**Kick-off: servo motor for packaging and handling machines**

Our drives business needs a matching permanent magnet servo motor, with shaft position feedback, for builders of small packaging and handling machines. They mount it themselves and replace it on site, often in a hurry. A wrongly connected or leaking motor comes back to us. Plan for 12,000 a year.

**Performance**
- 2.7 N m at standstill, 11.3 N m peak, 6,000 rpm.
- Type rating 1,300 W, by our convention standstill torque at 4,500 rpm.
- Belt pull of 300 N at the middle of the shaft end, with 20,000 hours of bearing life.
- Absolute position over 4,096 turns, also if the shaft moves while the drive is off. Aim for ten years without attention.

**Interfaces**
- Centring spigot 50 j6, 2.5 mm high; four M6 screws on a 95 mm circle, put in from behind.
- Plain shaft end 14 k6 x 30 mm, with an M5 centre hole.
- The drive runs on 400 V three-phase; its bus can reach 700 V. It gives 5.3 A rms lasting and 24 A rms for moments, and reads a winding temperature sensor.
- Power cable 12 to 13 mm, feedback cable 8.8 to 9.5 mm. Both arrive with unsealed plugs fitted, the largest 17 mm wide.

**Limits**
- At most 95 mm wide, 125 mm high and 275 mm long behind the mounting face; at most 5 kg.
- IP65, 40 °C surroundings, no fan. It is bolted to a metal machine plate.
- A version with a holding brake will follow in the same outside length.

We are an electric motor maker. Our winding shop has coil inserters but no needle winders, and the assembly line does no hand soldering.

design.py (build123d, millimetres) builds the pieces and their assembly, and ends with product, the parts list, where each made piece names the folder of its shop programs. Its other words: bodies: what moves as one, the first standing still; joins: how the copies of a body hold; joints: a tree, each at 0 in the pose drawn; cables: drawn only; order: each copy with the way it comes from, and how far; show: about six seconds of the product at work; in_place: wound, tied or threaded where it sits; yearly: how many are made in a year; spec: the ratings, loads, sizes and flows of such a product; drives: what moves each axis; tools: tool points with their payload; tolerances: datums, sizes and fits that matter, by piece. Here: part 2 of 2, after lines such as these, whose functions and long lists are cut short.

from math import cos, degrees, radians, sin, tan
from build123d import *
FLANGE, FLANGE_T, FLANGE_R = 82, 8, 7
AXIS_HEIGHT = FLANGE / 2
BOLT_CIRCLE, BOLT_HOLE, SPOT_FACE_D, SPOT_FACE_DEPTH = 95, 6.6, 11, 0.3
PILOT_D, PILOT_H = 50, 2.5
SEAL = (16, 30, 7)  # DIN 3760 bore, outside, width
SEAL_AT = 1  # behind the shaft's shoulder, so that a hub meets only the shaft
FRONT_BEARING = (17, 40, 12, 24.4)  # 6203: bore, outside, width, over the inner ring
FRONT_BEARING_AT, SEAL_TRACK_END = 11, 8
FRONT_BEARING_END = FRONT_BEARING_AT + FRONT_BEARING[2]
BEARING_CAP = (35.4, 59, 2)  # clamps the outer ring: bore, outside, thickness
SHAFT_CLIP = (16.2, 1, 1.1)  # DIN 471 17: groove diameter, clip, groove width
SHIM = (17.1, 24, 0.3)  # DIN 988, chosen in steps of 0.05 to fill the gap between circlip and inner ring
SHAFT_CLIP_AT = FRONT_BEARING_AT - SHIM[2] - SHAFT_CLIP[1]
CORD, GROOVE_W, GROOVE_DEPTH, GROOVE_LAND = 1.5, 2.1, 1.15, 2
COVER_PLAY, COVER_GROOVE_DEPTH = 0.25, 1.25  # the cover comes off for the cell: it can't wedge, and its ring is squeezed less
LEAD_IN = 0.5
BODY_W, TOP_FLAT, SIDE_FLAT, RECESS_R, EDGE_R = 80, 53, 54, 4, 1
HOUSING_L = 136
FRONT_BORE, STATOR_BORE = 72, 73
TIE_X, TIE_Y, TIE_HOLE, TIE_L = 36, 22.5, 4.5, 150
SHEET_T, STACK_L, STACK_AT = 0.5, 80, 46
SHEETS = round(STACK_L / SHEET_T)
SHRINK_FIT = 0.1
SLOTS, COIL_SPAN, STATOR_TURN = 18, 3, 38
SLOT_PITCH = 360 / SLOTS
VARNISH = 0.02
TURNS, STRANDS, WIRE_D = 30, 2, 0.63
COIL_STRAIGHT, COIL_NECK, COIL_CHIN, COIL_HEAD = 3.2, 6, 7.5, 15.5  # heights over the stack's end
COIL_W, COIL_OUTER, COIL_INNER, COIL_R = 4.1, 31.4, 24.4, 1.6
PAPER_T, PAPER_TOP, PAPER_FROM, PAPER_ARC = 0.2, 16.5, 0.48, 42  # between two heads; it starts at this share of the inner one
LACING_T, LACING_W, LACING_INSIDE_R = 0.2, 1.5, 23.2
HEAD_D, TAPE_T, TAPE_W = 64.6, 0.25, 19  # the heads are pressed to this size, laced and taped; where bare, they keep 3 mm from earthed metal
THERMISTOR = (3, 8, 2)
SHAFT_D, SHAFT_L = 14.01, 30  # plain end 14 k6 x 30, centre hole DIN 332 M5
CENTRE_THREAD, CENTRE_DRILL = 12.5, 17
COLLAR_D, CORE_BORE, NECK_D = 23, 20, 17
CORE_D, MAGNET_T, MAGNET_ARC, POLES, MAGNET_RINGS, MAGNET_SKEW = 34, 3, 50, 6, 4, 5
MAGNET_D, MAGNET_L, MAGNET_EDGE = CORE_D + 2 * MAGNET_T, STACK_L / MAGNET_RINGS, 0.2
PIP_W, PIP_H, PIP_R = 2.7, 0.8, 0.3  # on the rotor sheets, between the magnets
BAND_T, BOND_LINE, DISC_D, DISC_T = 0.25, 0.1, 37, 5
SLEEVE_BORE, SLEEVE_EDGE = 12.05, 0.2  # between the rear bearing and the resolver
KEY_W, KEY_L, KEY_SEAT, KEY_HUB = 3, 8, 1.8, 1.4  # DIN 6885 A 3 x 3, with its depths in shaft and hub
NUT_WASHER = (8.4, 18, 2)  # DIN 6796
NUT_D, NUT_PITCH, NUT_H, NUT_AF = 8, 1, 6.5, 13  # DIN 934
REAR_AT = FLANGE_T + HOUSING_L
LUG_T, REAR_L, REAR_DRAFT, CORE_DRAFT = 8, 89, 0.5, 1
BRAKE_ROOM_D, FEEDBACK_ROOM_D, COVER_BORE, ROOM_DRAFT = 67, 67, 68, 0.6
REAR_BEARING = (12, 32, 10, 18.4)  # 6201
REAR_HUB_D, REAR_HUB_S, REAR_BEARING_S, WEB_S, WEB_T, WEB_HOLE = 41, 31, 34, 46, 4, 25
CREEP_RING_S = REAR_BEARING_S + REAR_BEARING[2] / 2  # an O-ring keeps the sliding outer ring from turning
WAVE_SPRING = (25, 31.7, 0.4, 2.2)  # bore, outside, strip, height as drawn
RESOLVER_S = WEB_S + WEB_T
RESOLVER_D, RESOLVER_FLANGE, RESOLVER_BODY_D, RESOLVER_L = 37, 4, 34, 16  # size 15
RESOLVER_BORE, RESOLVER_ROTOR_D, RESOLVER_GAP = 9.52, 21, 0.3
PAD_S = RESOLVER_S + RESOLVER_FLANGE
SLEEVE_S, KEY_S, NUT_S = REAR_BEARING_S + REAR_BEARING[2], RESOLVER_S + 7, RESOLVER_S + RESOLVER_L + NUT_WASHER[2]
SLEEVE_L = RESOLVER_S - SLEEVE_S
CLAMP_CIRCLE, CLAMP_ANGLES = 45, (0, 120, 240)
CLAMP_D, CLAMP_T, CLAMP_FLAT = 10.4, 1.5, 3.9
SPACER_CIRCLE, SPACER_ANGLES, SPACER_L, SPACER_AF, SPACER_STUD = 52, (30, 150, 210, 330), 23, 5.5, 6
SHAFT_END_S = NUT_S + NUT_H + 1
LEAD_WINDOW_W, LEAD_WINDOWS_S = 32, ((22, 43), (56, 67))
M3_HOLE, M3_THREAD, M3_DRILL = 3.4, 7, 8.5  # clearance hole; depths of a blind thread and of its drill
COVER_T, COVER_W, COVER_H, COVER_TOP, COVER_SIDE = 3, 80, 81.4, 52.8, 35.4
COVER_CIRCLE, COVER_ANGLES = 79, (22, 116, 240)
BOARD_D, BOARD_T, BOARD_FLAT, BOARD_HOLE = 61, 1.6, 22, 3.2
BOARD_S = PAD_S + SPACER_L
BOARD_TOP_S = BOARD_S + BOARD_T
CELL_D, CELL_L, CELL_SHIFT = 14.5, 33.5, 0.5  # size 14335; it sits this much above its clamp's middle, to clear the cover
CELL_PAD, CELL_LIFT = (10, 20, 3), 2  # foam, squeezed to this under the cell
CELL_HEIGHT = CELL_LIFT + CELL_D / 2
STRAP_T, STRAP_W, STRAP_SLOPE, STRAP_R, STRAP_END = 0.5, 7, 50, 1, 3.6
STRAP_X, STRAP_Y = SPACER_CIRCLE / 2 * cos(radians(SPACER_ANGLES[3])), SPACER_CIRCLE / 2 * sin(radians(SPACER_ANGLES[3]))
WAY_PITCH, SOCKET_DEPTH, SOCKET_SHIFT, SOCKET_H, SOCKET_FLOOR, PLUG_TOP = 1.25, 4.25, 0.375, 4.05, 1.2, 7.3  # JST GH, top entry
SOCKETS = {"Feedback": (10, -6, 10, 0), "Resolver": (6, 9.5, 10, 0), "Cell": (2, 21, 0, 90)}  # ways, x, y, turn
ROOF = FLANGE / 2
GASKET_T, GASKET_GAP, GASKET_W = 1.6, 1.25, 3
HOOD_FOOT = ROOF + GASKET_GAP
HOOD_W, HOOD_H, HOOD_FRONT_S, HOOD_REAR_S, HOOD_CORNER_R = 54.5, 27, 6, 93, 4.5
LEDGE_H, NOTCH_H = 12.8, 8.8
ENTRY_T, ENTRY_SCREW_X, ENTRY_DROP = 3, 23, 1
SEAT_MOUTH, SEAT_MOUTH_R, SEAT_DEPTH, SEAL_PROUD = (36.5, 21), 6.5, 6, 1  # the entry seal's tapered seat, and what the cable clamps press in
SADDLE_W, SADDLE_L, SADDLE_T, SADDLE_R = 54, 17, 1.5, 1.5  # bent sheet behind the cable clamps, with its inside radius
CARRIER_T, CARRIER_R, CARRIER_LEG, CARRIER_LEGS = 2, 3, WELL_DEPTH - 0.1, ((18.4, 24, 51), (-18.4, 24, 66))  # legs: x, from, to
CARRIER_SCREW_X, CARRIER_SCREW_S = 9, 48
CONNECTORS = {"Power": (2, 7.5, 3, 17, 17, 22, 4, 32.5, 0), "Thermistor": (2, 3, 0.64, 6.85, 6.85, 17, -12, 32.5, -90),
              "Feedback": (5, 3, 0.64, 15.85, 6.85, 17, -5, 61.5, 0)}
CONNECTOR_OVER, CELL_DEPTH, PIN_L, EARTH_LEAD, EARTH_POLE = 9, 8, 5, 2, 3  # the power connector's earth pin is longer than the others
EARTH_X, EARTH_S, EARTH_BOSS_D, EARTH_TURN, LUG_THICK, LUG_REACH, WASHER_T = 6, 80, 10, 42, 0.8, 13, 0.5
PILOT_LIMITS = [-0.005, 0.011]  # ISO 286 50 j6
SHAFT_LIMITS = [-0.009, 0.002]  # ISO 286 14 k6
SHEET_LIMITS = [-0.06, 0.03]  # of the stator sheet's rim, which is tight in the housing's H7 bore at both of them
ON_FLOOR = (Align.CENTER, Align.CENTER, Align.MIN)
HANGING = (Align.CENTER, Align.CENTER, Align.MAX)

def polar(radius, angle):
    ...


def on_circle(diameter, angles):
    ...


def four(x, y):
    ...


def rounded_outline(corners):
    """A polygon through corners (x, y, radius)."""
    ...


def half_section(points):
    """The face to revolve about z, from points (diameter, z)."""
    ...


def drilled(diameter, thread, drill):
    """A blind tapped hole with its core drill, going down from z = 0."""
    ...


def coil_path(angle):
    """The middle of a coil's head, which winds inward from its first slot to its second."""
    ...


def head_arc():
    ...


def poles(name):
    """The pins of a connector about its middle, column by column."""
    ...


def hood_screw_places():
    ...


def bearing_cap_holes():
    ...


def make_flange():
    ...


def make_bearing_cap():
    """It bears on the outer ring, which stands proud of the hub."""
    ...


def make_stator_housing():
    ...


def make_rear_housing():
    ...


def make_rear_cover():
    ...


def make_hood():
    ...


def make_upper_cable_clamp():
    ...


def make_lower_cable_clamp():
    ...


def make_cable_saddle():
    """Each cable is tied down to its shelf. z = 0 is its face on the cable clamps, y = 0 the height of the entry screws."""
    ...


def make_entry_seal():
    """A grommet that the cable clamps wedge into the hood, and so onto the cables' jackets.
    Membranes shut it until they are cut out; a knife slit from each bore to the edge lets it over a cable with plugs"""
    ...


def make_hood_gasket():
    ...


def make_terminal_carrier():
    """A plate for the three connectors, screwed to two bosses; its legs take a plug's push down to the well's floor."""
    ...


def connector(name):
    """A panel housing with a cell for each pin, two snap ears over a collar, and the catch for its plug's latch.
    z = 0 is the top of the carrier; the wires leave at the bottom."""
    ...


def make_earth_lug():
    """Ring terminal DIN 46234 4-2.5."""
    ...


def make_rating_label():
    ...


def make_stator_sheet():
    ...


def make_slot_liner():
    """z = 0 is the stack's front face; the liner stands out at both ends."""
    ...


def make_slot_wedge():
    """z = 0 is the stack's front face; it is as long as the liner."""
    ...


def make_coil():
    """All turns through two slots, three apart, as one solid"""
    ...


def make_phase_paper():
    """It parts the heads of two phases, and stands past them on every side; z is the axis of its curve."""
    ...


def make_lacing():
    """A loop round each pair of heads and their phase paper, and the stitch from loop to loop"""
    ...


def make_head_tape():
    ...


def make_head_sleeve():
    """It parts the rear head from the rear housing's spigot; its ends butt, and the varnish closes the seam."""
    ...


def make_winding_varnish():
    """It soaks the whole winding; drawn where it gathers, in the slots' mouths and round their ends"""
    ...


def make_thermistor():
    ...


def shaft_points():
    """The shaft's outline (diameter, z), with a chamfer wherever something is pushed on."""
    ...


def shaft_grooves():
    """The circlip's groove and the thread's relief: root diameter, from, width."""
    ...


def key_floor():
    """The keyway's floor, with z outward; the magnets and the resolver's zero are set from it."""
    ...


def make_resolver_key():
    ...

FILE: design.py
def make_shaft():
    centre_hole = drilled(5, CENTRE_THREAD, CENTRE_DRILL)
    with BuildPart() as shaft:
        revolve(half_section([(0, -SHAFT_L), *shaft_points(), (0, REAR_AT + SHAFT_END_S)]), Axis.Z)
        for root, start, width in shaft_grooves():
            revolve(half_section([(root, start), (COLLAR_D, start), (COLLAR_D, start + width), (root, start + width)]), Axis.Z, mode=Mode.SUBTRACT)
        with Locations((0, 0, -SHAFT_L)):
            add(centre_hole, rotation=(180, 0, 0), mode=Mode.SUBTRACT)
            Cone(4, 2, 2 / tan(radians(30)), align=ON_FLOOR, mode=Mode.SUBTRACT)
        with BuildSketch(key_floor()):
            SlotOverall(KEY_L, KEY_W)
        extrude(amount=KEY_W, mode=Mode.SUBTRACT)
    return shaft.part


def ring(bore, outside, width):
    with BuildPart() as part:
        with BuildSketch():
            Circle(outside / 2)
            Circle(bore / 2, mode=Mode.SUBTRACT)
        extrude(amount=width)
    return part.part


def make_resolver_sleeve():
    """It takes the nut's force from the resolver's rotor to the rear bearing's inner ring."""
    with BuildPart() as sleeve:
        add(ring(SLEEVE_BORE, NECK_D, SLEEVE_L))
        chamfer(sleeve.edges().filter_by(GeomType.CIRCLE).group_by(Axis.Z)[0], SLEEVE_EDGE)
    return sleeve.part


def core_outline(grow=0.0):
    """The core's rim, with a pip in each gap between two magnets."""
    radius = CORE_D / 2 + grow
    with BuildSketch() as outline:
        Circle(radius)
        with PolarLocations(radius, POLES, (MAGNET_ARC + 360 / POLES) / 2):
            Rectangle(2 * PIP_H, PIP_W + 2 * grow)
        corners = outline.vertices().filter_by(lambda v: Vector(v).length > radius + PIP_H / 2)
        roots = [outline.vertices().filter_by(lambda v: Vector(v).length < radius + PIP_H / 2).sort_by_distance(corner)[0] for corner in corners]
        fillet(roots, PIP_R - grow)
        fillet(outline.vertices().filter_by(lambda v: Vector(v).length > radius + PIP_H), PIP_R + grow)
    return outline.face()


def make_rotor_sheet():
    with BuildPart() as sheet:
        with BuildSketch():
            add(core_outline())
            Circle(CORE_BORE / 2, mode=Mode.SUBTRACT)
        extrude(amount=SHEET_T)
    return sheet.part


def make_balance_disc():
    with BuildPart() as disc:
        add(ring(CORE_BORE, DISC_D, DISC_T))
        chamfer(disc.edges().filter_by(GeomType.CIRCLE).group_by(Axis.Z)[-1], LEAD_IN)
    return disc.part


def make_magnet():
    with BuildPart() as magnet:
        with BuildSketch(Plane.XZ):
            with Locations((CORE_D / 2 + BOND_LINE, VARNISH)):
                Rectangle(MAGNET_T - BOND_LINE, MAGNET_L - 2 * VARNISH, align=Align.MIN)
        revolve(axis=Axis.Z, revolution_arc=MAGNET_ARC)
        chamfer(magnet.edges().filter_by(Axis.Z), MAGNET_EDGE)
    return magnet.part


def make_magnet_adhesive():
    """The bond line between the laminated core and one ring of magnets."""
    with BuildPart() as adhesive:
        with BuildSketch():
            add(core_outline(BOND_LINE - VARNISH / 2))
            add(core_outline(VARNISH / 2), mode=Mode.SUBTRACT)
        extrude(amount=MAGNET_L)
    return adhesive.part


def make_rotor_band():
    return ring(MAGNET_D + 2 * VARNISH, MAGNET_D + 2 * BAND_T, STACK_L)


# ---------------------------------------------------------------- bearings, seals and fasteners
def ball_row(bearing, play=0.0):
    """The room that the balls sweep."""
    bore, outside, width, _ = bearing
    with BuildPart() as row:
        with Locations((0, 0, width / 2)):
            Torus((bore + outside) / 4, 0.15 * (outside - bore) + play)
    return row.part


def inner_ring(bearing):
    bore, _, width, shoulder = bearing
    with BuildPart() as part:
        add(ring(bore, shoulder, width))
        chamfer(part.edges().filter_by(GeomType.CIRCLE).sort_by(SortBy.RADIUS)[:2], 0.5)
        add(ball_row(bearing, 0.03), mode=Mode.SUBTRACT)
    return part.part


def outer_ring(bearing):
    """The outer ring with the balls and both seals."""
    _, outside, width, shoulder = bearing
    bore, lip = shoulder + 0.4, outside - 5
    with BuildPart() as part:
        revolve(half_section([(bore, 0.4), (lip, 0.4), (lip, 0), (outside - 1, 0), (outside, 0.5), (outside, width - 0.5), (outside - 1, width),
                              (lip, width), (lip, width - 0.4), (bore, width - 0.4)]), Axis.Z)
        add(ball_row(bearing))
    return part.part


def make_shaft_seal():
    bore, outside, width = SEAL
    with BuildPart() as seal:
        revolve(half_section([(outside + 0.1, 0), (outside + 0.1, width - 0.6), (outside - 1, width), (bore + 1.5, width), (bore - 0.05, width - 0.5),
                              (bore - 0.05, width - 0.9), (bore + 1.5, width - 1.4), (bore + 1.5, 3.5), (bore - 0.1, 2.2),
                              (bore - 0.1, 1.6), (bore + 1.5, 0.6), (bore + 4.5, 0.6), (bore + 4.5, width - 2), (outside - 3.5, width - 2), (outside - 3.5, 0)]), Axis.Z)
    return seal.part


def o_ring(bore, depth=GROOVE_DEPTH):
    """For the spigot that goes into this bore; it presses on the bore and on the groove's floor."""
    with BuildPart() as part:
        Torus((bore - depth) / 2, CORD / 2)
    return part.part


def circlip(bore, outside, thickness, lug_radius, gap):
    with BuildPart() as clip:
        with BuildSketch():
            Circle(outside / 2)
            Circle(bore / 2, mode=Mode.SUBTRACT)
            eyes = on_circle(2 * lug_radius, (90 - gap, 90 + gap))
            with Locations(*eyes):
                Circle(1.9)
                Circle(0.9, mode=Mode.SUBTRACT)
            Polygon((0, 0), polar(outside, 90 - gap + 110 / lug_radius), polar(outside, 90 + gap - 110 / lug_radius), align=None, mode=Mode.SUBTRACT)
        extrude(amount=thickness)
    return clip.part


def make_shaft_circlip():
    return circlip(SHAFT_CLIP[0], SHAFT_CLIP[0] + 4.6, SHAFT_CLIP[1], SHAFT_CLIP[0] / 2 + 2.4, 17)


def make_wave_spring():
    """Three waves, 3.8 high when free and 2 when fitted; drawn only 0.2 higher than their gap"""
    bore, outside, strip, height = WAVE_SPRING
    with BuildPart() as spring:
        for half in (0, 180):
            for angle in range(half, half + 181, 10):
                with BuildSketch(Plane.XZ.rotated((0, 0, angle))):
                    with Locations(((bore + outside) / 4, height / 2 + (height - strip) / 2 * cos(radians(3 * angle)))):
                        Rectangle((outside - bore) / 2, strip)
            loft(ruled=True)
    return spring.part


def six_lobe_screw(diameter, length, head, height):
    """Pan head with an ISO 10664 socket; z = 0 is the face under the head."""
    with BuildPart() as screw:
        Cylinder(head / 2, height, align=ON_FLOOR)
        fillet(screw.edges().group_by(Axis.Z)[-1], height * 0.55)
        Cylinder(diameter / 2, length, align=HANGING)
        chamfer(screw.edges().group_by(Axis.Z)[0], diameter / 8)
        with BuildSketch(Plane.XY.offset(height)):
            Circle(diameter * 0.49)
            with PolarLocations(diameter * 0.53, 6):
                Circle(diameter * 0.18, mode=Mode.SUBTRACT)
        extrude(amount=-height / 2, mode=Mode.SUBTRACT)
    return screw.part


def toothed_screw(diameter, length, head, height):
    """With its captive toothed washer, which bites through paint."""
    with BuildPart() as screw:
        with BuildSketch():
            Circle(head / 2)
            with PolarLocations(head / 2, 8):
                Rectangle(head / 4, 0.15 * head, mode=Mode.SUBTRACT)
        extrude(amount=-WASHER_T)
        add(six_lobe_screw(diameter, length, head, height))
    return screw.part


def make_resolver_nut():
    with BuildPart() as nut:
        with BuildSketch():
            RegularPolygon(NUT_AF / 2, 6, major_radius=False)
            Circle(NUT_D / 2, mode=Mode.SUBTRACT)
        extrude(amount=NUT_H)
    return nut.part


def make_spacer():
    with BuildPart() as spacer:
        with BuildSketch():
            RegularPolygon(SPACER_AF / 2, 6, major_radius=False)
        extrude(amount=SPACER_L)
        Cylinder(1.5, SPACER_STUD, align=HANGING)
        with Locations((0, 0, SPACER_L)):
            Hole(1.5, M3_DRILL)
    return spacer.part


# ---------------------------------------------------------------- feedback
def make_resolver_stator():
    with BuildPart() as stator:
        bore = RESOLVER_ROTOR_D + 2 * RESOLVER_GAP
        add(ring(bore, RESOLVER_D - 0.03, RESOLVER_FLANGE))
        chamfer(stator.edges().group_by(Axis.Z)[0], LEAD_IN)
        add(ring(bore, RESOLVER_BODY_D, RESOLVER_L))
    return stator.part


def make_resolver_rotor():
    with BuildPart() as rotor:
        add(ring(RESOLVER_BORE, RESOLVER_ROTOR_D, RESOLVER_L))
        chamfer(rotor.edges().group_by(Axis.Z)[0], 0.3)
        Box(KEY_W + 0.02, RESOLVER_BORE / 2 + KEY_HUB, RESOLVER_L, align=(Align.CENTER, Align.MIN, Align.MIN), mode=Mode.SUBTRACT)
    return rotor.part


def make_resolver_clamp():
    """Turned with its flat inward, it lets the resolver out."""
    with BuildPart() as clamp:
        with BuildSketch() as outline:
            Circle(CLAMP_D / 2)
            with Locations((CLAMP_FLAT, 0)):
                Rectangle(CLAMP_D, CLAMP_D, align=(Align.MIN, Align.CENTER), mode=Mode.SUBTRACT)
            fillet(outline.vertices().group_by(Axis.X)[-1], 1)
            Circle(BOARD_HOLE / 2, mode=Mode.SUBTRACT)
        extrude(amount=CLAMP_T)
    return clamp.part


def make_feedback_board():
    with BuildPart() as board:
        with BuildSketch():
            Circle(BOARD_D / 2)
            with Locations((0, BOARD_FLAT)):
                Rectangle(BOARD_D, BOARD_D, align=(Align.CENTER, Align.MIN), mode=Mode.SUBTRACT)
            with Locations(*on_circle(SPACER_CIRCLE, SPACER_ANGLES)):
                Circle(BOARD_HOLE / 2, mode=Mode.SUBTRACT)
        extrude(amount=BOARD_T)
    return board.part


def plug_body(ways):
    """A plug as it stands in its socket, with its key rib."""
    with BuildPart() as plug:
        with BuildSketch(Plane.XY.offset(SOCKET_FLOOR)):
            with Locations((0, SOCKET_SHIFT)):
                Rectangle((ways - 1) * WAY_PITCH + 2.5, 2.6)
            with Locations((0, SOCKET_SHIFT + 1.3)):
                Rectangle(1.5, 0.7)
        extrude(amount=PLUG_TOP - SOCKET_FLOOR)
    return plug.part


def socket(ways):
    """Top-entry socket."""
    with BuildPart() as part:
        with Locations((0, SOCKET_SHIFT)):
            Box((ways - 1) * WAY_PITCH + 4.5, SOCKET_DEPTH, SOCKET_H, align=ON_FLOOR)
        add(plug_body(ways), mode=Mode.SUBTRACT)
    return part.part


def make_cell():
    with BuildPart() as cell:
        Cylinder(CELL_D / 2, CELL_L)
        fillet(cell.edges().filter_by(GeomType.CIRCLE), 0.6)
    return cell.part


def make_cell_pad():
    with BuildPart() as pad:
        Box(*CELL_PAD, align=ON_FLOOR)
    return pad.part


def strap_knee():
    """Where the clamp's sloping leg would meet the board."""
    return (CELL_HEIGHT + CELL_D / 2 / cos(radians(STRAP_SLOPE))) / tan(radians(STRAP_SLOPE))


def make_cell_clamp():
    """A strip that presses the cell into its pad, held by two of the board's screws."""
    knee, end = strap_knee(), STRAP_X + STRAP_END
    peak = knee * tan(radians(STRAP_SLOPE))
    lift, shift = STRAP_T / cos(radians(STRAP_SLOPE)), STRAP_T * tan(radians(STRAP_SLOPE / 2))
    section = rounded_outline([(end, 0, 0), (end, STRAP_T, 0), (knee + shift, STRAP_T, STRAP_R), (0, peak + lift, CELL_D / 2 + STRAP_T),
                               (-knee - shift, STRAP_T, STRAP_R), (-end, STRAP_T, 0), (-end, 0, 0), (-knee, 0, STRAP_R + STRAP_T),
                               (0, peak, CELL_D / 2), (knee, 0, STRAP_R + STRAP_T)])
    with BuildPart() as clamp:
        with BuildSketch(Plane.XZ):
            add(section)
        extrude(amount=STRAP_W / 2, both=True)
        fillet(clamp.edges().filter_by(Axis.Z), 1.5)
        with Locations((-STRAP_X, 0), (STRAP_X, 0)):
            Hole(M3_HOLE / 2)
    return clamp.part


# ---------------------------------------------------------------- places
def on_axis(at, turn=0, x=0, y=0):
    """The place of a piece whose z points to the rear, so far behind the mounting face."""
    return Pos(x, -at, AXIS_HEIGHT + y) * Rot(90, 0, 0) * Rot(0, 0, turn)


def in_box(height, x=0, s=0):
    return Pos(x, -REAR_AT - s, AXIS_HEIGHT + height)


def socket_place(name):
    _, x, y, turn = SOCKETS[name]
    return on_axis(REAR_AT + BOARD_TOP_S, turn, x, y)


def connector_place(name):
    x, s, turn = CONNECTORS[name][-3:]
    return in_box(ROOF + CARRIER_T, x, s) * Rot(0, 0, turn)


def paper_place():
    """On the outside of a coil's head, where the next coil passes it."""
    arc = head_arc()
    toward = arc @ PAPER_FROM - arc.arc_center
    return Pos(arc.arc_center) * Rot(0, 0, Vector(1, 0).get_signed_angle(toward, Vector(0, 0, 1)))


SLOT_TURNS = [STATOR_TURN + k * SLOT_PITCH for k in range(SLOTS)]
COIL_TURNS = SLOT_TURNS[::2]
WINDING_END = STACK_AT + STACK_L + COIL_HEAD
HEAD_MIDDLES = (STACK_AT - (COIL_NECK + PAPER_TOP) / 2, STACK_AT + STACK_L + (COIL_NECK + PAPER_TOP) / 2)
THERMISTOR_ANGLE = 28  # along the head of the second coil
ENTRY_Y = HOOD_FOOT + HOOD_H / 2
O_RING_IN = GROOVE_LAND + GROOVE_W / 2
SCREWS = {  # diameter, length, head, head's height
    "Tie screw": (4, TIE_L, 7, 3.2), "Entry screw": (4, 14, 8, 3.1), "Earth screw": (4, 8, 8, 3.1), "Cover screw": (3, 8, 5.6, 2.4),
    "Front hood screw": (3, 20, 5.6, 2.4), "Rear hood screw": (3, 16, 5.6, 2.4), "Inside screw": (3, 8, 5.6, 2.4)}
TOOTHED = ("Earth screw", "Front hood screw", "Rear hood screw", "Entry screw")

if __name__ == "__main__":
    screw = {name: (toothed_screw if name in TOOTHED else six_lobe_screw)(*sizes) for name, sizes in SCREWS.items()}
    stator_sheet, liner, wedge, coil = make_stator_sheet(), make_slot_liner(), make_slot_wedge(), make_coil()
    rotor_sheet, magnet, adhesive, disc = make_rotor_sheet(), make_magnet(), make_magnet_adhesive(), make_balance_disc()
    paper, lacing, resolver_clamp, spacer = make_phase_paper(), make_lacing(), make_resolver_clamp(), make_spacer()
    sheet_ats = [STACK_AT + k * SHEET_T for k in range(SHEETS)]
    assembly = Compound(children=[
        on_axis(FLANGE_T) * make_stator_housing(),  # Stator housing-1
        on_axis(0) * make_flange(),  # Flange-1
        on_axis(REAR_AT) * make_rear_housing(),  # Rear housing-1
        on_axis(REAR_AT + REAR_L) * make_rear_cover(),  # Rear cover-1
        in_box(HOOD_FOOT) * make_hood(),  # Hood-1
        in_box(HOOD_FOOT - GASKET_T) * make_hood_gasket(),  # Hood gasket-1
        on_axis(REAR_AT + HOOD_REAR_S + ENTRY_T, y=ENTRY_Y) * make_upper_cable_clamp(),  # Upper cable clamp-1
        on_axis(REAR_AT + HOOD_REAR_S + ENTRY_T, y=ENTRY_Y) * make_lower_cable_clamp(),  # Lower cable clamp-1
        on_axis(REAR_AT + HOOD_REAR_S + 2 * ENTRY_T, y=ENTRY_Y) * make_cable_saddle(),  # Cable saddle-1
        on_axis(REAR_AT + HOOD_REAR_S - SEAT_DEPTH, y=ENTRY_Y - ENTRY_DROP) * make_entry_seal(),  # Entry seal-1
        Pos(BODY_W / 2, -FLANGE_T - HOUSING_L / 2, AXIS_HEIGHT) * Rot(0, 90, 0) * Rot(0, 0, 90) * make_rating_label(),  # Rating label-1
        *[on_axis(at, STATOR_TURN) * stator_sheet for at in sheet_ats],  # Stator sheet
        *[on_axis(STACK_AT, turn) * liner for turn in SLOT_TURNS],  # Slot liner
        *[on_axis(STACK_AT, turn) * wedge for turn in SLOT_TURNS],  # Slot wedge
        *[on_axis(STACK_AT, turn) * coil for turn in COIL_TURNS],  # Coil
        *[on_axis(at - (PAPER_TOP - COIL_NECK) / 2, turn) * paper_place() * paper for at in HEAD_MIDDLES for turn in COIL_TURNS],  # Phase paper
        *[on_axis(at, STATOR_TURN) * lacing for at in HEAD_MIDDLES],  # Lacing
        on_axis(STACK_AT, STATOR_TURN) * make_winding_varnish(),  # Winding varnish-1
        *[on_axis(at) * make_head_tape() for at in (STACK_AT - VARNISH - TAPE_W, STACK_AT + STACK_L + VARNISH)],  # Head tape
        on_axis(STACK_AT + STACK_L + VARNISH) * make_head_sleeve(),  # Head sleeve-1
        on_axis(WINDING_END, COIL_TURNS[1]) * Pos(*coil_path(THERMISTOR_ANGLE)) * Rot(0, 0, THERMISTOR_ANGLE + 14) * make_thermistor(),  # Thermistor-1
        on_axis(0) * make_shaft(),  # Shaft-1
        *[on_axis(at, (at - STACK_AT) // MAGNET_L * MAGNET_SKEW) * rotor_sheet for at in sheet_ats],  # Rotor sheet
        *[on_axis(STACK_AT + k * MAGNET_L, pole * 360 / POLES + k * MAGNET_SKEW) * magnet for k in range(MAGNET_RINGS) for pole in range(POLES)],  # Magnet
        *[on_axis(STACK_AT + k * MAGNET_L, k * MAGNET_SKEW) * adhesive for k in range(MAGNET_RINGS)],  # Magnet adhesive
        on_axis(STACK_AT) * make_rotor_band(),  # Rotor band-1
        on_axis(STACK_AT) * Rot(180, 0, 0) * disc,  # Balance disc-1
        on_axis(STACK_AT + STACK_L) * disc,  # Balance disc-2
        on_axis(FRONT_BEARING_AT) * inner_ring(FRONT_BEARING),  # Front bearing inner ring-1
        on_axis(FRONT_BEARING_AT) * outer_ring(FRONT_BEARING),  # Front bearing outer ring-1
        on_axis(REAR_AT + REAR_BEARING_S) * inner_ring(REAR_BEARING),  # Rear bearing inner ring-1
        on_axis(REAR_AT + REAR_BEARING_S) * outer_ring(REAR_BEARING),  # Rear bearing outer ring-1
        on_axis(FRONT_BEARING_END) * make_bearing_cap(),  # Bearing cap-1
        on_axis(FRONT_BEARING_AT - SHIM[2]) * ring(*SHIM),  # Shim-1
        on_axis(SHAFT_CLIP_AT) * make_shaft_circlip(),  # Shaft circlip-1
        on_axis(REAR_AT + (REAR_BEARING_S + REAR_BEARING[2] + WEB_S - WAVE_SPRING[3]) / 2) * make_wave_spring(),  # Wave spring-1
        on_axis(SEAL_AT) * make_shaft_seal(),  # Shaft seal-1
        on_axis(FLANGE_T + O_RING_IN) * o_ring(FRONT_BORE),  # Flange O-ring-1
        on_axis(REAR_AT - O_RING_IN) * o_ring(STATOR_BORE),  # Housing O-ring-1
        on_axis(REAR_AT + REAR_L - O_RING_IN) * o_ring(COVER_BORE, COVER_GROOVE_DEPTH),  # Cover O-ring-1
        on_axis(REAR_AT + CREEP_RING_S) * o_ring(REAR_BEARING[1] + 2 * GROOVE_DEPTH),  # Bearing O-ring-1
        on_axis(REAR_AT + RESOLVER_S) * make_resolver_stator(),  # Resolver stator-1
        on_axis(REAR_AT + RESOLVER_S) * make_resolver_rotor(),  # Resolver rotor-1
        on_axis(REAR_AT + SLEEVE_S) * make_resolver_sleeve(),  # Resolver sleeve-1
        on_axis(0) * key_floor().location * make_resolver_key(),  # Resolver key-1
        on_axis(REAR_AT + RESOLVER_S + RESOLVER_L) * ring(*NUT_WASHER),  # Resolver washer-1
        on_axis(REAR_AT + NUT_S) * make_resolver_nut(),  # Resolver nut-1
        *[on_axis(REAR_AT + PAD_S, turn) * Pos(CLAMP_CIRCLE / 2, 0) * resolver_clamp for turn in CLAMP_ANGLES],  # Resolver clamp
        *[on_axis(REAR_AT + PAD_S, turn) * Pos(SPACER_CIRCLE / 2, 0) * spacer for turn in SPACER_ANGLES],  # Spacer
        on_axis(REAR_AT + BOARD_S) * make_feedback_board(),  # Feedback board-1
        socket_place("Feedback") * socket(SOCKETS["Feedback"][0]),  # Feedback socket-1
        socket_place("Resolver") * socket(SOCKETS["Resolver"][0]),  # Resolver socket-1
        socket_place("Cell") * socket(SOCKETS["Cell"][0]),  # Cell socket-1
        socket_place("Feedback") * plug_body(SOCKETS["Feedback"][0]),  # Feedback plug-1
        socket_place("Resolver") * plug_body(SOCKETS["Resolver"][0]),  # Resolver plug-1
        socket_place("Cell") * plug_body(SOCKETS["Cell"][0]),  # Cell plug-1
        on_axis(REAR_AT + BOARD_TOP_S, y=STRAP_Y) * make_cell_pad(),  # Cell pad-1
        on_axis(REAR_AT + BOARD_TOP_S + CELL_HEIGHT, y=STRAP_Y + CELL_SHIFT) * Rot(90, 0, 0) * make_cell(),  # Cell-1
        on_axis(REAR_AT + BOARD_TOP_S, y=STRAP_Y) * make_cell_clamp(),  # Cell clamp-1
        in_box(ROOF) * make_terminal_carrier(),  # Terminal carrier-1
        connector_place("Power") * connector("Power"),  # Power connector-1
        connector_place("Thermistor") * connector("Thermistor"),  # Thermistor connector-1
        connector_place("Feedback") * connector("Feedback"),  # Feedback connector-1
        in_box(ROOF, EARTH_X, EARTH_S) * Rot(0, 0, -EARTH_TURN) * make_earth_lug(),  # Earth lug-1
        in_box(ROOF + LUG_THICK + WASHER_T, EARTH_X, EARTH_S) * screw["Earth screw"],  # Earth screw-1
        *[on_axis(REAR_AT + LUG_T, 0, x, y) * screw["Tie screw"] for x, y in four(TIE_X, TIE_Y)],  # Tie screw
        *[on_axis(REAR_AT + REAR_L + COVER_T, 0, x, y) * screw["Cover screw"] for x, y in on_circle(COVER_CIRCLE, COVER_ANGLES)],  # Cover screw
        *[on_axis(REAR_AT + HOOD_REAR_S + 2 * ENTRY_T + SADDLE_T + WASHER_T, 0, x, ENTRY_Y) * screw["Entry screw"] for x in (-ENTRY_SCREW_X, ENTRY_SCREW_X)],  # Entry screw

        *[in_box(HOOD_FOOT + LEDGE_H + WASHER_T, x, s) * screw["Front hood screw"] for x, s in hood_screw_places()[:2]],  # Front hood screw
        *[in_box(HOOD_FOOT + NOTCH_H + WASHER_T, x, s) * screw["Rear hood screw"] for x, s in hood_screw_places()[2:]],  # Rear hood screw
        *[on_axis(REAR_AT + PAD_S + CLAMP_T, 0, x, y) * screw["Inside screw"] for x, y in on_circle(CLAMP_CIRCLE, CLAMP_ANGLES)],  # Inside screw
        *[on_axis(REAR_AT + BOARD_TOP_S + STRAP_T * (y < 0), 0, x, y) * screw["Inside screw"] for x, y in on_circle(SPACER_CIRCLE, SPACER_ANGLES)],  # Inside screw
        *[in_box(ROOF + CARRIER_T, x, CARRIER_SCREW_S) * screw["Inside screw"] for x in (-CARRIER_SCREW_X, CARRIER_SCREW_X)],  # Inside screw
        *[on_axis(FRONT_BEARING_END + BEARING_CAP[2], 0, x, y) * screw["Inside screw"] for x, y in bearing_cap_holes()],  # Inside screw
    ])


# ---------------------------------------------------------------- wiring
def point(x, y, at):
    return [x, -at, AXIS_HEIGHT + y]


def wire(diameter, colour, *stops):
    """Each stop is x, y, the distance behind the mounting face, and the wire's direction in the same terms."""
    return {"d": diameter, "finish": f"{colour} plastic", "through": [["frame", point(x, y, at), [dx, -da, dy]] for x, y, at, (dx, dy, da) in stops]}


UP, DOWN, REARWARD, FORWARD = (0, 1, 0), (0, -1, 0), (0, 0, 1), (0, 0, -1)
COLOURS = ("red", "black", "yellow", "blue", "white", "green", "brown", "grey", "violet", "orange")
LEAD_D, SIGNAL_D = 2, 0.9
OUTER_LANE, INNER_LANE, SENSOR_LANE = 30.5, 23.5, 27  # radii at which the leads lie round the guard tube
PLUG_AT = REAR_AT + BOARD_TOP_S + PLUG_TOP
BOARD_LOOP_Y, BOARD_LOOP_AT = BOARD_FLAT + 3, PLUG_AT + 6.5  # the signal wires pass the board's flat and arch down onto their plugs


def on_coil(coil, angle):
    x, y = coil_path(angle)
    c, s = polar(1, COIL_TURNS[coil])
    return x * c - y * s, x * s + y * c


def link(first, start, second, end):
    """A sleeved link from the head of one coil to that of another."""
    (xa, ya), (xb, yb) = on_coil(first, start), on_coil(second, end)
    run, out = (xb - xa, yb - ya, 0), (COIL_INNER + 2) / ((xa + xb) ** 2 + (ya + yb) ** 2) ** 0.5
    return wire(1.2, "yellow", (xa, ya, WINDING_END, REARWARD), ((xa + xb) * out, (ya + yb) * out, WINDING_END + 7 + first % 2 * 1.5, run), (xb, yb, WINDING_END, FORWARD))


def tails(name):
    """Where the wires leave a connector: x, y and the distance behind the mounting face."""
    under = CONNECTOR_OVER - CONNECTORS[name][5]
    places = [(connector_place(name) * Pos(x, y, under)).position for x, y in poles(name)]
    return [(round(p.X, 2), round(p.Z - AXIS_HEIGHT, 2), round(-p.Y, 2)) for p in places]


def round_guard(radius, angle, s, way):
    """A stop in the brake room; the wire runs round the guard tube (way 1 or -1) or to the rear (0)."""
    return (*polar(radius, angle), REAR_AT + s, (*polar(way, angle + 90), 0) if way else REARWARD)


def service_loop(radius, way, out_s, back_s):
    """Down one side of the guard tube and up again: the slack that lets a connector be drawn out through the roof."""
    return [round_guard(radius, 90 + way * 75, out_s, way), round_guard(radius, 90 + way * 110, (out_s + back_s) / 2, 0),
            round_guard(radius, 90 + way * 75, back_s, -way)]


def winding_wires():
    start, end = 16, COIL_SPAN * SLOT_PITCH - 3
    links = [link(k, end, k + 3, start) for k in range(6)] + [link(6, end, 7, end - 4), link(7, end, 8, end)]  # series links, star point
    routes = ((1, INNER_LANE, 1, 12, 33, "black"), (2, OUTER_LANE, 1, 9, 27, "brown"), (0, OUTER_LANE, -1, 9, 31, "grey"))
    leads = [wire(LEAD_D, colour, (*on_coil(coil, start), WINDING_END, REARWARD), *service_loop(radius, way, out_s, back_s),
                  round_guard(INNER_LANE - 1, 90 + way * 36, back_s + 1.5, -way), (*tail, UP))
             for (coil, radius, way, out_s, back_s, colour), tail in zip(routes, tails("Power"))]
    bead_x, bead_y = on_coil(1, THERMISTOR_ANGLE)
    sensor = [wire(SIGNAL_D, "white", (bead_x + k * 1.4 - 0.7, bead_y, WINDING_END + THERMISTOR[2], REARWARD), *service_loop(SENSOR_LANE, 1, 14 + k, 30 + k),
                   round_guard(SENSOR_LANE, 135, 30 + k, -1), (*tail, UP)) for k, tail in enumerate(tails("Thermistor")[:2])]
    return links + leads + sensor


def earth_wire():
    """From its lug under the carrier, down beside the power connector and round into it."""
    (x, y, at), (sideways, forward), lane = tails("Power")[EARTH_POLE], polar(1, 90 - EARTH_TURN), LEAD_WINDOW_W / 2 - 2
    barrel = (EARTH_X + LUG_REACH * sideways, ROOF + 2.1, REAR_AT + EARTH_S - LUG_REACH * forward, (sideways, 0, -forward))
    return wire(LEAD_D, "green", barrel, (lane + 3, ROOF - 1, REAR_AT + 61, (-0.2, -0.4, -1)), (lane + 1, ROOF - 4, REAR_AT + CARRIER_SCREW_S, (-0.1, -0.15, -1)),
                (lane, y, at + 5, (0, -0.6, -1)), (x + 15, y - 8, at - 10, FORWARD), (x + 7.5, y - 8, at - 17.5, (-1, 0, 0)), (x, y - 8, at - 10, REARWARD), (x, y, at, UP))


def plug_ways(name):
    ways = SOCKETS[name][0]
    places = [(socket_place(name) * Pos((k - (ways - 1) / 2) * WAY_PITCH, SOCKET_SHIFT)).position for k in range(ways)]
    return [(round(p.X, 2), round(p.Z - AXIS_HEIGHT, 2)) for p in places]


def over_board(x, y):
    """The loop that lets a plug be lifted clear of the housing."""
    return [(x, BOARD_LOOP_Y, REAR_AT + BOARD_TOP_S + 4, REARWARD), (x, (y + BOARD_LOOP_Y) / 2 - 1, BOARD_LOOP_AT, DOWN), (x, y, PLUG_AT, FORWARD)]


def feedback_wires():
    resolver_end = REAR_AT + RESOLVER_S + RESOLVER_L
    to_box = [wire(SIGNAL_D, colour, (*tail, DOWN), (x, BOARD_LOOP_Y + 1, tail[2] - 1.5, DOWN), (x, BOARD_FLAT - 1.5, resolver_end + 1, REARWARD), *over_board(x, y))
              for colour, (x, y), tail in zip(COLOURS, plug_ways("Feedback"), tails("Feedback"))]
    to_resolver = [wire(SIGNAL_D, colour, (x, (RESOLVER_BODY_D ** 2 / 4 - x * x) ** 0.5, resolver_end - 4, UP), (x, BOARD_LOOP_Y + 1, resolver_end + 4, REARWARD), *over_board(x, y))
                   for colour, (x, y) in zip(COLOURS, plug_ways("Resolver"))]
    cell_end, cell_at = STRAP_Y + CELL_SHIFT + CELL_L / 2, REAR_AT + BOARD_TOP_S + CELL_HEIGHT
    to_cell = [wire(SIGNAL_D, colour, (3 * k, cell_end, cell_at, UP), (7 + k, cell_end + 4.5 - 1.5 * k, cell_at + 2, (1, 0, 0.3)), (x - 5, y + 1, BOARD_LOOP_AT, (1, -0.4, 0)), (x, y, PLUG_AT, FORWARD))
               for k, (colour, (x, y)) in enumerate(zip(COLOURS, plug_ways("Cell")))]
    return to_box + to_resolver + to_cell


# ---------------------------------------------------------------- the product
def copies(name, count, first=1):
    return [f"{name}-{k}" for k in range(first, first + count)]


def put(names, way, travel):
    return {"put": [names] if isinstance(names, str) else names, "from": way, "travel": travel}


def stacked(name):
    """Sheets are laid one on another, and their bonding varnish is baked."""
    return [{"put": [f"{name}-1"]}, *[put(sheet, BEHIND, 5) for sheet in copies(name, SHEETS - 1, 2)]]


def radial(turn):
    x, y = polar(1, turn)
    return [x, 0, y]


def made(folder, material, finish):
    return {"folder": folder, "material": material, "finish": finish}


def bought(name, material, finish, grams, **more):
    return {"bought": name, "material": material, "finish": finish, "grams": grams, **more}


def thread(male, diameter, pitch, start, end):
    return {"male": male, "d": diameter, "pitch": pitch, "from": [0, 0, start], "to": [0, 0, end]}


def limited(diameter, z, size):
    return {"features": [{"at": [diameter / 2, 0, z], "size": size}]}


def bought_screw(name, finish):
    diameter, length, head, height = SCREWS[name]
    grams = round((diameter ** 2 * length + 0.7 * head ** 2 * height) * 0.006, 1)
    lock = "captive toothed washer" if name in TOOTHED else "locking patch"
    return bought(f"six-lobe pan head screw M{diameter}x{length}, 8.8, zinc plated, with {lock}", "steel", finish, grams,
                  threads=[thread(True, diameter, {3: 0.5, 4: 0.7}[diameter], min(20 - length, 0), -length)])


BEHIND, AHEAD, ABOVE, BELOW = [0, -1, 0], [0, 1, 0], [0, 0, 1], [0, 0, -1]
# Masked from the paint, to carry the earth to every casting: the turned joint faces, the milled roof under the hood with
# the earth lug's seat, the hood's feet, all threads, and the faces where hood and cable clamps meet.
PAINT = "#25272a paint"
RESOLVER = "brushless resolver size 15, three cycles a turn, 10 V, ratio 0.5"
STATOR_SHEETS, ROTOR_SHEETS, MAGNETS = copies("Stator sheet", SHEETS), copies("Rotor sheet", SHEETS), copies("Magnet", POLES * MAGNET_RINGS)
LINERS, WEDGES, COILS = copies("Slot liner", SLOTS), copies("Slot wedge", SLOTS), copies("Coil", SLOTS // 2)
PAPERS, LACINGS, ADHESIVES = copies("Phase paper", SLOTS), copies("Lacing", 2), copies("Magnet adhesive", MAGNET_RINGS)
BOX_CONNECTORS = [f"{name} connector-1" for name in CONNECTORS]
COIL_IN_SLOT = [COILS[(k if k % 2 == 0 else k - COIL_SPAN) % SLOTS // 2] for k in range(SLOTS)]

product = {
    "name": "Permanent magnet servo motor MKD041B, 2.7 N m, 6000 rpm",
    "yearly": 12000,
    "pieces": {
        "Stator housing": made("stator_housing", "aluminium 6063-T6", PAINT),
        "Flange": made("flange", "aluminium A380", PAINT),
        "Rear housing": made("rear_housing", "aluminium A380", PAINT),
        "Rear cover": made("rear_cover", "aluminium A380", PAINT),
        "Hood": made("hood", "aluminium A380", PAINT),
        "Upper cable clamp": made("upper_cable_clamp", "aluminium A380", PAINT),
        "Lower cable clamp": made("lower_cable_clamp", "aluminium A380", PAINT),
        "Cable saddle": made("cable_saddle", "stainless steel 304", "stainless steel"),  # two cable ties 4.8 wide come loose with each motor
        "Hood gasket": made("hood_gasket", "rubber NBR", "black rubber"),
        "Entry seal": made("entry_seal", "rubber NBR", "black rubber"),
        "Terminal carrier": made("terminal_carrier", "PA6-GF30 V0", "dark grey plastic"),
        # The strip is bought annealed and coated on both sides with insulating bonding varnish.
        "Stator sheet": made("stator_sheet", "electrical steel M400-50A", "steel"),
        "Rotor sheet": made("rotor_sheet", "electrical steel M400-50A", "steel"),  # from the same strip
        "Slot liner": made("slot_liner", "PET", "white plastic"),  # class F aramid and polyester laminate
        "Slot wedge": made("slot_wedge", "PET", "white plastic"),  # the same laminate
        "Phase paper": made("phase_paper", "PET", "white plastic"),  # the same laminate
        "Head sleeve": made("head_sleeve", "PET", "white plastic"),  # the same laminate
        "Shaft": {**made("shaft", "steel C45", "steel"),
                  "threads": [thread(True, NUT_D, NUT_PITCH, REAR_AT + SHAFT_END_S, REAR_AT + RESOLVER_S + RESOLVER_L)]},
        "Balance disc": made("balance_disc", "aluminium 6061-T6", "aluminium"),  # drilled where each rotor's balancing asks
        "Bearing cap": made("bearing_cap", "steel DC01", "zinc steel"),
        "Resolver sleeve": made("resolver_sleeve", "steel C45", "steel"),
        "Resolver clamp": made("resolver_clamp", "spring steel", "blackened steel"),
        "Cell clamp": made("cell_clamp", "stainless steel 304", "stainless steel"),
        "Feedback board": made("feedback_board", "FR4", "green plastic"),
        "Coil": bought(f"enamelled copper wire {STRANDS} x {WIRE_D} mm, class F, {TURNS} turns of the motor winding", "copper", "copper", 48),  # only the wire is bought
        "Head tape": bought("polyester glass insulating tape 19 mm, class F", "glass fibre", "white plastic", 1.3),
        "Lacing": bought(f"polyester lacing tape {LACING_W} x {LACING_T}, class F", "polyester cord", "white plastic", 0.2),
        "Winding varnish": bought("polyester-imide impregnating resin, class F", "polyester resin", "#b8792c plastic", 15),
        "Thermistor": bought("NTC thermistor in a sleeve, 155 C trip", "silicone", "white plastic", 0.3),
        "Magnet": bought("sintered NdFeB arc magnet N38UH, R20 x R17.1 x 20, 50 degrees", "NdFeB", "nickel", 7.2),
        "Magnet adhesive": bought("heat-curing epoxy resin for magnets, 180 C", "epoxy resin", "grey plastic", 0.25),
        "Rotor band": bought("resin glass banding tape 0.25 mm", "glass fibre", "#d9c58c plastic", 4.5),
        "Front bearing inner ring": {"bought": "BEARING 6203"},
        "Front bearing outer ring": {"bought": "BEARING 6203"},
        "Rear bearing inner ring": {"bought": "BEARING 6201"},
        "Rear bearing outer ring": {"bought": "BEARING 6201"},
        "Shim": bought("shim ring DIN 988 17 x 24 x 0.3", "steel", "steel", 0.5),
        "Shaft circlip": bought("circlip DIN 471 17 x 1", "spring steel", "blackened steel", 0.8, flexible=True),
        "Wave spring": bought("wave spring washer for bearings of 32, 25 x 31.7 x 0.4, 50 N/mm, 90 N fitted", "spring steel", "blackened steel", 0.9, flexible=True),
        "Shaft seal": bought("radial shaft seal DIN 3760 AS 16 x 30 x 7 FKM, greased between its two lips", "rubber FKM", "brown rubber", 6),
        "Flange O-ring": {"bought": f"ORING {FRONT_BORE - 2 * CORD:g}x{CORD}"},
        "Housing O-ring": {"bought": f"ORING {STATOR_BORE - 2 * CORD:g}x{CORD}"},
        "Cover O-ring": {"bought": f"ORING {COVER_BORE - 2 * CORD:g}x{CORD}"},
        "Bearing O-ring": {"bought": f"ORING {REAR_BEARING[1] - 0.5:g}x{CORD}"},
        "Resolver stator": bought(RESOLVER, "steel", "stainless steel", 65),
        "Resolver rotor": bought(RESOLVER, "steel", "copper", 28),
        "Resolver key": bought(f"parallel key DIN 6885 A {KEY_W} x {KEY_W} x {KEY_L}", "steel", "steel", 0.5),
        "Resolver washer": bought(f"conical spring washer DIN 6796 {NUT_D}", "spring steel", "blackened steel", 3.1),  # drawn flat
        # Tightened to 8 N m: about 5.5 kN through rotor, sleeve and inner ring, and 70 MPa on the narrowest of their faces.
        "Resolver nut": bought(f"hexagon nut DIN 934 M{NUT_D}x{NUT_PITCH}, with locking patch", "steel", "zinc steel", 5,
                               threads=[thread(False, NUT_D, NUT_PITCH, 0, NUT_H)]),
        "Spacer": bought(f"hexagon spacer M3 x {SPACER_L}, male and female, with locking patch", "brass", "brass", 4.6,
                         threads=[thread(True, 3, 0.5, 0, -SPACER_STUD), thread(False, 3, 0.5, SPACER_L, SPACER_L - M3_DRILL)]),
        **{f"{name} socket": bought(f"JST GH top-entry socket, {ways} ways", "PA6", "white plastic", 0.3) for name, (ways, *_) in SOCKETS.items()},
        **{f"{name} plug": bought(f"JST GH keyed plug, {ways} ways", "PA6", "white plastic", 0.2) for name, (ways, *_) in SOCKETS.items()},
        "Cell": bought("lithium primary cell 14335, high-temperature grade to 130 C, 3.6 V 1.3 Ah, with leads", "steel", "violet plastic", 13),
        "Cell pad": bought("self-adhesive silicone foam pad 10 x 20 x 3", "foam", "dark grey rubber", 0.2),
        # The drive's cables bring the mating plugs, which latch on, stand 8 over these housings and leave 6 under the hood for their wires.
        "Power connector": bought("keyed latching panel connector, 2 x 2 crimp pins of 3 mm at 7.5, earth pin leading, 40 A 1000 V, 125 C", "PA6", "black plastic", 11),
        "Thermistor connector": bought("keyed latching panel connector Micro-Fit 3.0 43020-0400 with 4 crimp pins, for plug 43025-0400", "PA6", "black plastic", 1),
        "Feedback connector": bought("keyed latching panel connector Micro-Fit 3.0 43020-1000 with 10 crimp pins, for plug 43025-1000", "PA6", "black plastic", 2.2),
        "Earth lug": bought("earth ring terminal DIN 46234 4-2.5", "copper", "tin", 0.8),
        "Rating label": bought("self-adhesive polyester label 60 x 30", "PET", "light grey plastic", 0.5),
        **{name: bought_screw(name, "zinc steel" if name in ("Inside screw", "Earth screw") else PAINT) for name in SCREWS},
    },
    "tolerances": {
        "Flange": limited(PILOT_D, -PILOT_H / 2, PILOT_LIMITS),
        "Shaft": limited(SHAFT_D, -SHAFT_L / 2, SHAFT_LIMITS),
        "Stator housing": limited(STATOR_BORE, HOUSING_L / 2, "H7"),
        "Stator sheet": limited(STATOR_BORE + SHRINK_FIT, SHEET_T / 2, SHEET_LIMITS),
    },
    "bodies": {
        "frame": ["Stator housing-1"],
        "rotor": ["Shaft-1", *ROTOR_SHEETS, *MAGNETS, *ADHESIVES, "Rotor band-1", *copies("Balance disc", 2), "Front bearing inner ring-1",
                  "Rear bearing inner ring-1", "Shim-1", "Shaft circlip-1", "Resolver sleeve-1", "Resolver key-1", "Resolver rotor-1", "Resolver washer-1", "Resolver nut-1"],
    },
    "joins": [
        *[[a, b, "glue"] for sheets in (STATOR_SHEETS, ROTOR_SHEETS) for a, b in zip(sheets, sheets[1:])],  # bonding varnish
        # shrunk in with a retaining compound, which holds when the housing is hot enough to lose its grip
        *[[sheet, "Stator housing-1", "press"] for sheet in STATOR_SHEETS],
        *[[part, "Shaft-1", "press"] for part in [*ROTOR_SHEETS, *copies("Balance disc", 2), "Front bearing inner ring-1", "Rear bearing inner ring-1"]],  # core and discs on the knurl
        *[[part, coil, "glue"] for parts in (LINERS, WEDGES) for part, coil in zip(parts, COIL_IN_SLOT)],  # impregnating varnish
        *[[liner, STATOR_SHEETS[0], "glue"] for liner in LINERS],
        *[[paper, coil, "glue"] for paper, coil in zip(PAPERS, 2 * COILS)],
        *[["Winding varnish-1", wedge, "glue"] for wedge in WEDGES],
        ["Thermistor-1", COILS[1], "glue"],
        *[[lacing, COILS[0], "tie"] for lacing in LACINGS],
        *[[tape, lacing, "glue"] for tape, lacing in zip(copies("Head tape", 2), LACINGS)],
        ["Head sleeve-1", "Head tape-2", "glue"],
        *[[part, ADHESIVES[k * MAGNET_RINGS // len(parts)], "glue"] for parts in (ROTOR_SHEETS, MAGNETS) for k, part in enumerate(parts)],
        *[[magnet, "Rotor band-1", "glue"] for magnet in MAGNETS],
        ["Shaft seal-1", "Flange-1", "press"],
        ["Resolver key-1", "Shaft-1", "press"],  # keyway P9
        ["Shaft circlip-1", "Shaft-1", "snap"],
        *[[f"{name} socket-1", "Feedback board-1", "solder"] for name in SOCKETS],
        *[[f"{name} plug-1", f"{name} socket-1", "press"] for name in SOCKETS],  # latched, and let go by a finger
        ["Cell pad-1", "Feedback board-1", "glue"],
        *[[housing, "Terminal carrier-1", "snap"] for housing in BOX_CONNECTORS],
        ["Hood gasket-1", "Hood-1", "glue"],
        ["Rating label-1", "Stator housing-1", "glue"],
    ],
    "joints": [{"name": "shaft", "type": "hinge", "on": "frame", "moves": "rotor", "at": point(0, 0, FRONT_BEARING_AT + FRONT_BEARING[2] / 2), "axis": AHEAD}],
    "drives": [{"joint": "shaft", "by": ["Coil-1", "Magnet-1"], "rated": 2.7, "peak": 11.3, "speed": 6000 * 6, "brake": False}],
    "tools": [{"on": "Shaft-1", "at": point(0, 0, -SHAFT_L / 2), "payload_kg": 30}],  # no payload, but a belt's pull of 300 N
    # Rails, all from the drive in its cabinet, which also holds the fuses, the current limit and the stop circuit:
    #   U, V, W: inverter on a bus of up to 700 V; power connector, pins 1 to 3, three crimped leads of 1 mm2 to the star winding.
    #   Its 90 turns a phase give 0.4 N m for each ampere of crest current: 2.7 N m, with hot magnets, takes 7.5 A crest (5.3 A rms,
    #   the drive's continuous limit, about 85 W in the copper), and 11.3 N m takes 34 A crest (24 A rms) for moments.
    #   Earth: the power connector's leading pin, a crimped lead of 1.5 mm2 to the earth screw.
    #   Thermistor: the drive's temperature input; thermistor connector, pins 1 and 2. Pins 3 and 4 serve the brake of the braked version.
    #   Feedback: 8 V, 50 mA, return, clock and data of the memory, and the resolver's excitation (10 V), sine and cosine pairs;
    #   feedback connector, ten wires to the board, six from there to the resolver.
    #   Cell: 3.6 V, about 12 uA, for the turn counter while the drive is off; two wires to the board, where a resistor
    #   and a diode keep it from being shorted or charged.
    "cables": [*winding_wires(), earth_wire(), *feedback_wires()],
    "order": [
        {"put": ["Stator housing-1"]},
        {"group": "wound stator", "steps": [
            *stacked("Stator sheet"),
            put(LINERS, BEHIND, STACK_L + 10),
            # The inserter draws the coils in through the slots' mouths and pushes the wedges in behind them, in one stroke
            put(WEDGES, BEHIND, STACK_L + 10),
            *[{"put": [coil], "in_place": "wound"} for coil in COILS],
            put(PAPERS[:len(COILS)], AHEAD, 15),
            put(PAPERS[len(COILS):], BEHIND, 15),
            put("Thermistor-1", BEHIND, 10),
            *[{"put": [lacing], "in_place": "tied"} for lacing in LACINGS],
            *[{"put": [tape], "in_place": "wound"} for tape in copies("Head tape", 2)],
            put("Head sleeve-1", BEHIND, 25),
            {"put": ["Winding varnish-1"], "in_place": "poured"}]},  # dipped, drained and baked at 150 C
        put("@wound stator", BEHIND, HOUSING_L),
        {"group": "rotor core", "steps": stacked("Rotor sheet")},  # in a nest that turns each ring's sheets by the skew
        {"group": "rotor", "steps": [
            {"put": ["Shaft-1"]},
            put("Balance disc-1", BEHIND, 185),
            put("@rotor core", BEHIND, 180),
            *[{"put": [adhesive], "in_place": "poured"} for adhesive in ADHESIVES],  # dispensed in beads under each magnet
            # The magnets are laid between the pips unmagnetised; the rotor is magnetised once its band has cured.
            *[put(MAGNETS[k * POLES + pole], radial(pole * 360 / POLES + k * MAGNET_SKEW + MAGNET_ARC / 2), 15) for k in range(MAGNET_RINGS) for pole in range(POLES)],
            put("Balance disc-2", BEHIND, 100),
            {"put": ["Rotor band-1"], "in_place": "wound"},
            put(["Rear bearing inner ring-1", "Rear bearing outer ring-1"], BEHIND, 45),
            put("Resolver sleeve-1", BEHIND, 35),
            put("Resolver key-1", ABOVE, 10)]},
        {"group": "drive end", "steps": [
            {"put": ["Flange-1"]},
            put(["Front bearing inner ring-1", "Front bearing outer ring-1"], BEHIND, 25),
            put("Bearing cap-1", BEHIND, 12),
            put(copies("Inside screw", 4, 10), BEHIND, 15),
            put("Flange O-ring-1", BEHIND, 25),
            put("@rotor", BEHIND, 65),
            put("Shim-1", AHEAD, 50),
            put("Shaft circlip-1", AHEAD, 50),
            put("Shaft seal-1", AHEAD, 45)]},
        put("@drive end", AHEAD, 220),
        {"group": "rear end", "steps": [{"put": ["Rear housing-1"]}, put("Housing O-ring-1", AHEAD, 10), put("Wave spring-1", AHEAD, 60),
                                        put("Bearing O-ring-1", AHEAD, 50)]},
        put("@rear end", BEHIND, 85),  # the winding's five leads, with crimped pins but no housings, go past the guard tube and out through the roof before it closes
        put(copies("Tie screw", 4), BEHIND, TIE_L + 5),
        put(["Resolver rotor-1", "Resolver stator-1"], BEHIND, 45),
        put("Resolver washer-1", BEHIND, 30),
        put("Resolver nut-1", BEHIND, 30),
        put(copies("Resolver clamp", 3), BEHIND, 40),
        put(copies("Inside screw", 3), BEHIND, 45),
        put(copies("Spacer", 4), BEHIND, 45),
        {"group": "board", "steps": [
            {"put": ["Feedback board-1"]},
            put([f"{name} socket-1" for name in SOCKETS], BEHIND, 8),
            put("Cell pad-1", BEHIND, 8)]},
        put("@board", BEHIND, 25),
        put("Cell-1", BEHIND, 20),
        put("Cell clamp-1", BEHIND, 25),
        put(copies("Inside screw", 4, 4), BEHIND, 25),
        put(["Resolver plug-1", "Cell plug-1"], BEHIND, 12),
        # Over the roof the pins of the winding's leads and of the earth lead click into their housings, and these into the carrier from below.
        {"group": "terminals", "steps": [{"put": ["Terminal carrier-1"]}, put(BOX_CONNECTORS, BELOW, 15)]},
        put("@terminals", ABOVE, 20),
        put(copies("Inside screw", 2, 8), ABOVE, 25),
        put("Earth lug-1", ABOVE, 15),
        put("Earth screw-1", ABOVE, 20),
        put("Feedback plug-1", BEHIND, 12),  # it has come down through the roof on the feedback connector's wires
        {"group": "cover", "steps": [{"put": ["Rear cover-1"]}, put("Cover O-ring-1", AHEAD, 10)]},
        put("@cover", BEHIND, 25),
        put(copies("Cover screw", 3), BEHIND, 15),
        {"group": "hood", "steps": [{"put": ["Hood-1"]}, put("Hood gasket-1", BELOW, 10)]},
        put("@hood", ABOVE, 25),
        put(copies("Front hood screw", 2) + copies("Rear hood screw", 2), ABOVE, 40),
        put("Entry seal-1", BEHIND, 15),
        put("Upper cable clamp-1", BEHIND, 12),
        put("Lower cable clamp-1", BEHIND, 12),
        put("Cable saddle-1", BEHIND, 20),
        put(copies("Entry screw", 2), BEHIND, 18),
        put("Rating label-1", [1, 0, 0], 10),
    ],
    "show": [{"move": {"shaft": 90}, "seconds": 0.8}, {"move": {"shaft": -90}, "seconds": 1.2},
             {"move": {"shaft": 1440}, "seconds": 2.5, "steady": True}, {"move": {"shaft": 1080}, "seconds": 1.5}],
    "spec": {  # volts: the drive's three-phase supply; watts: the type rating, standstill torque at 4500 rpm; the lasting torque falls with speed
        "size": [FLANGE, SHAFT_L + REAR_AT + HOOD_REAR_S + 2 * ENTRY_T + SADDLE_L, AXIS_HEIGHT + HOOD_FOOT + HOOD_H],
        "grams": 4500, "volts": 400, "watts": 1300, "ip": 65,
        "mates": [["Flange-1", f"PCD {BOLT_CIRCLE}"], ["Shaft-1", "M5"]],
        "loads": [{"on": "Shaft-1", "newtons": 300, "way": [0, 0, -1], "at": point(0, 0, -SHAFT_L / 2)}, {"joint": "shaft", "newton_metres": 11.3}],
    },
}
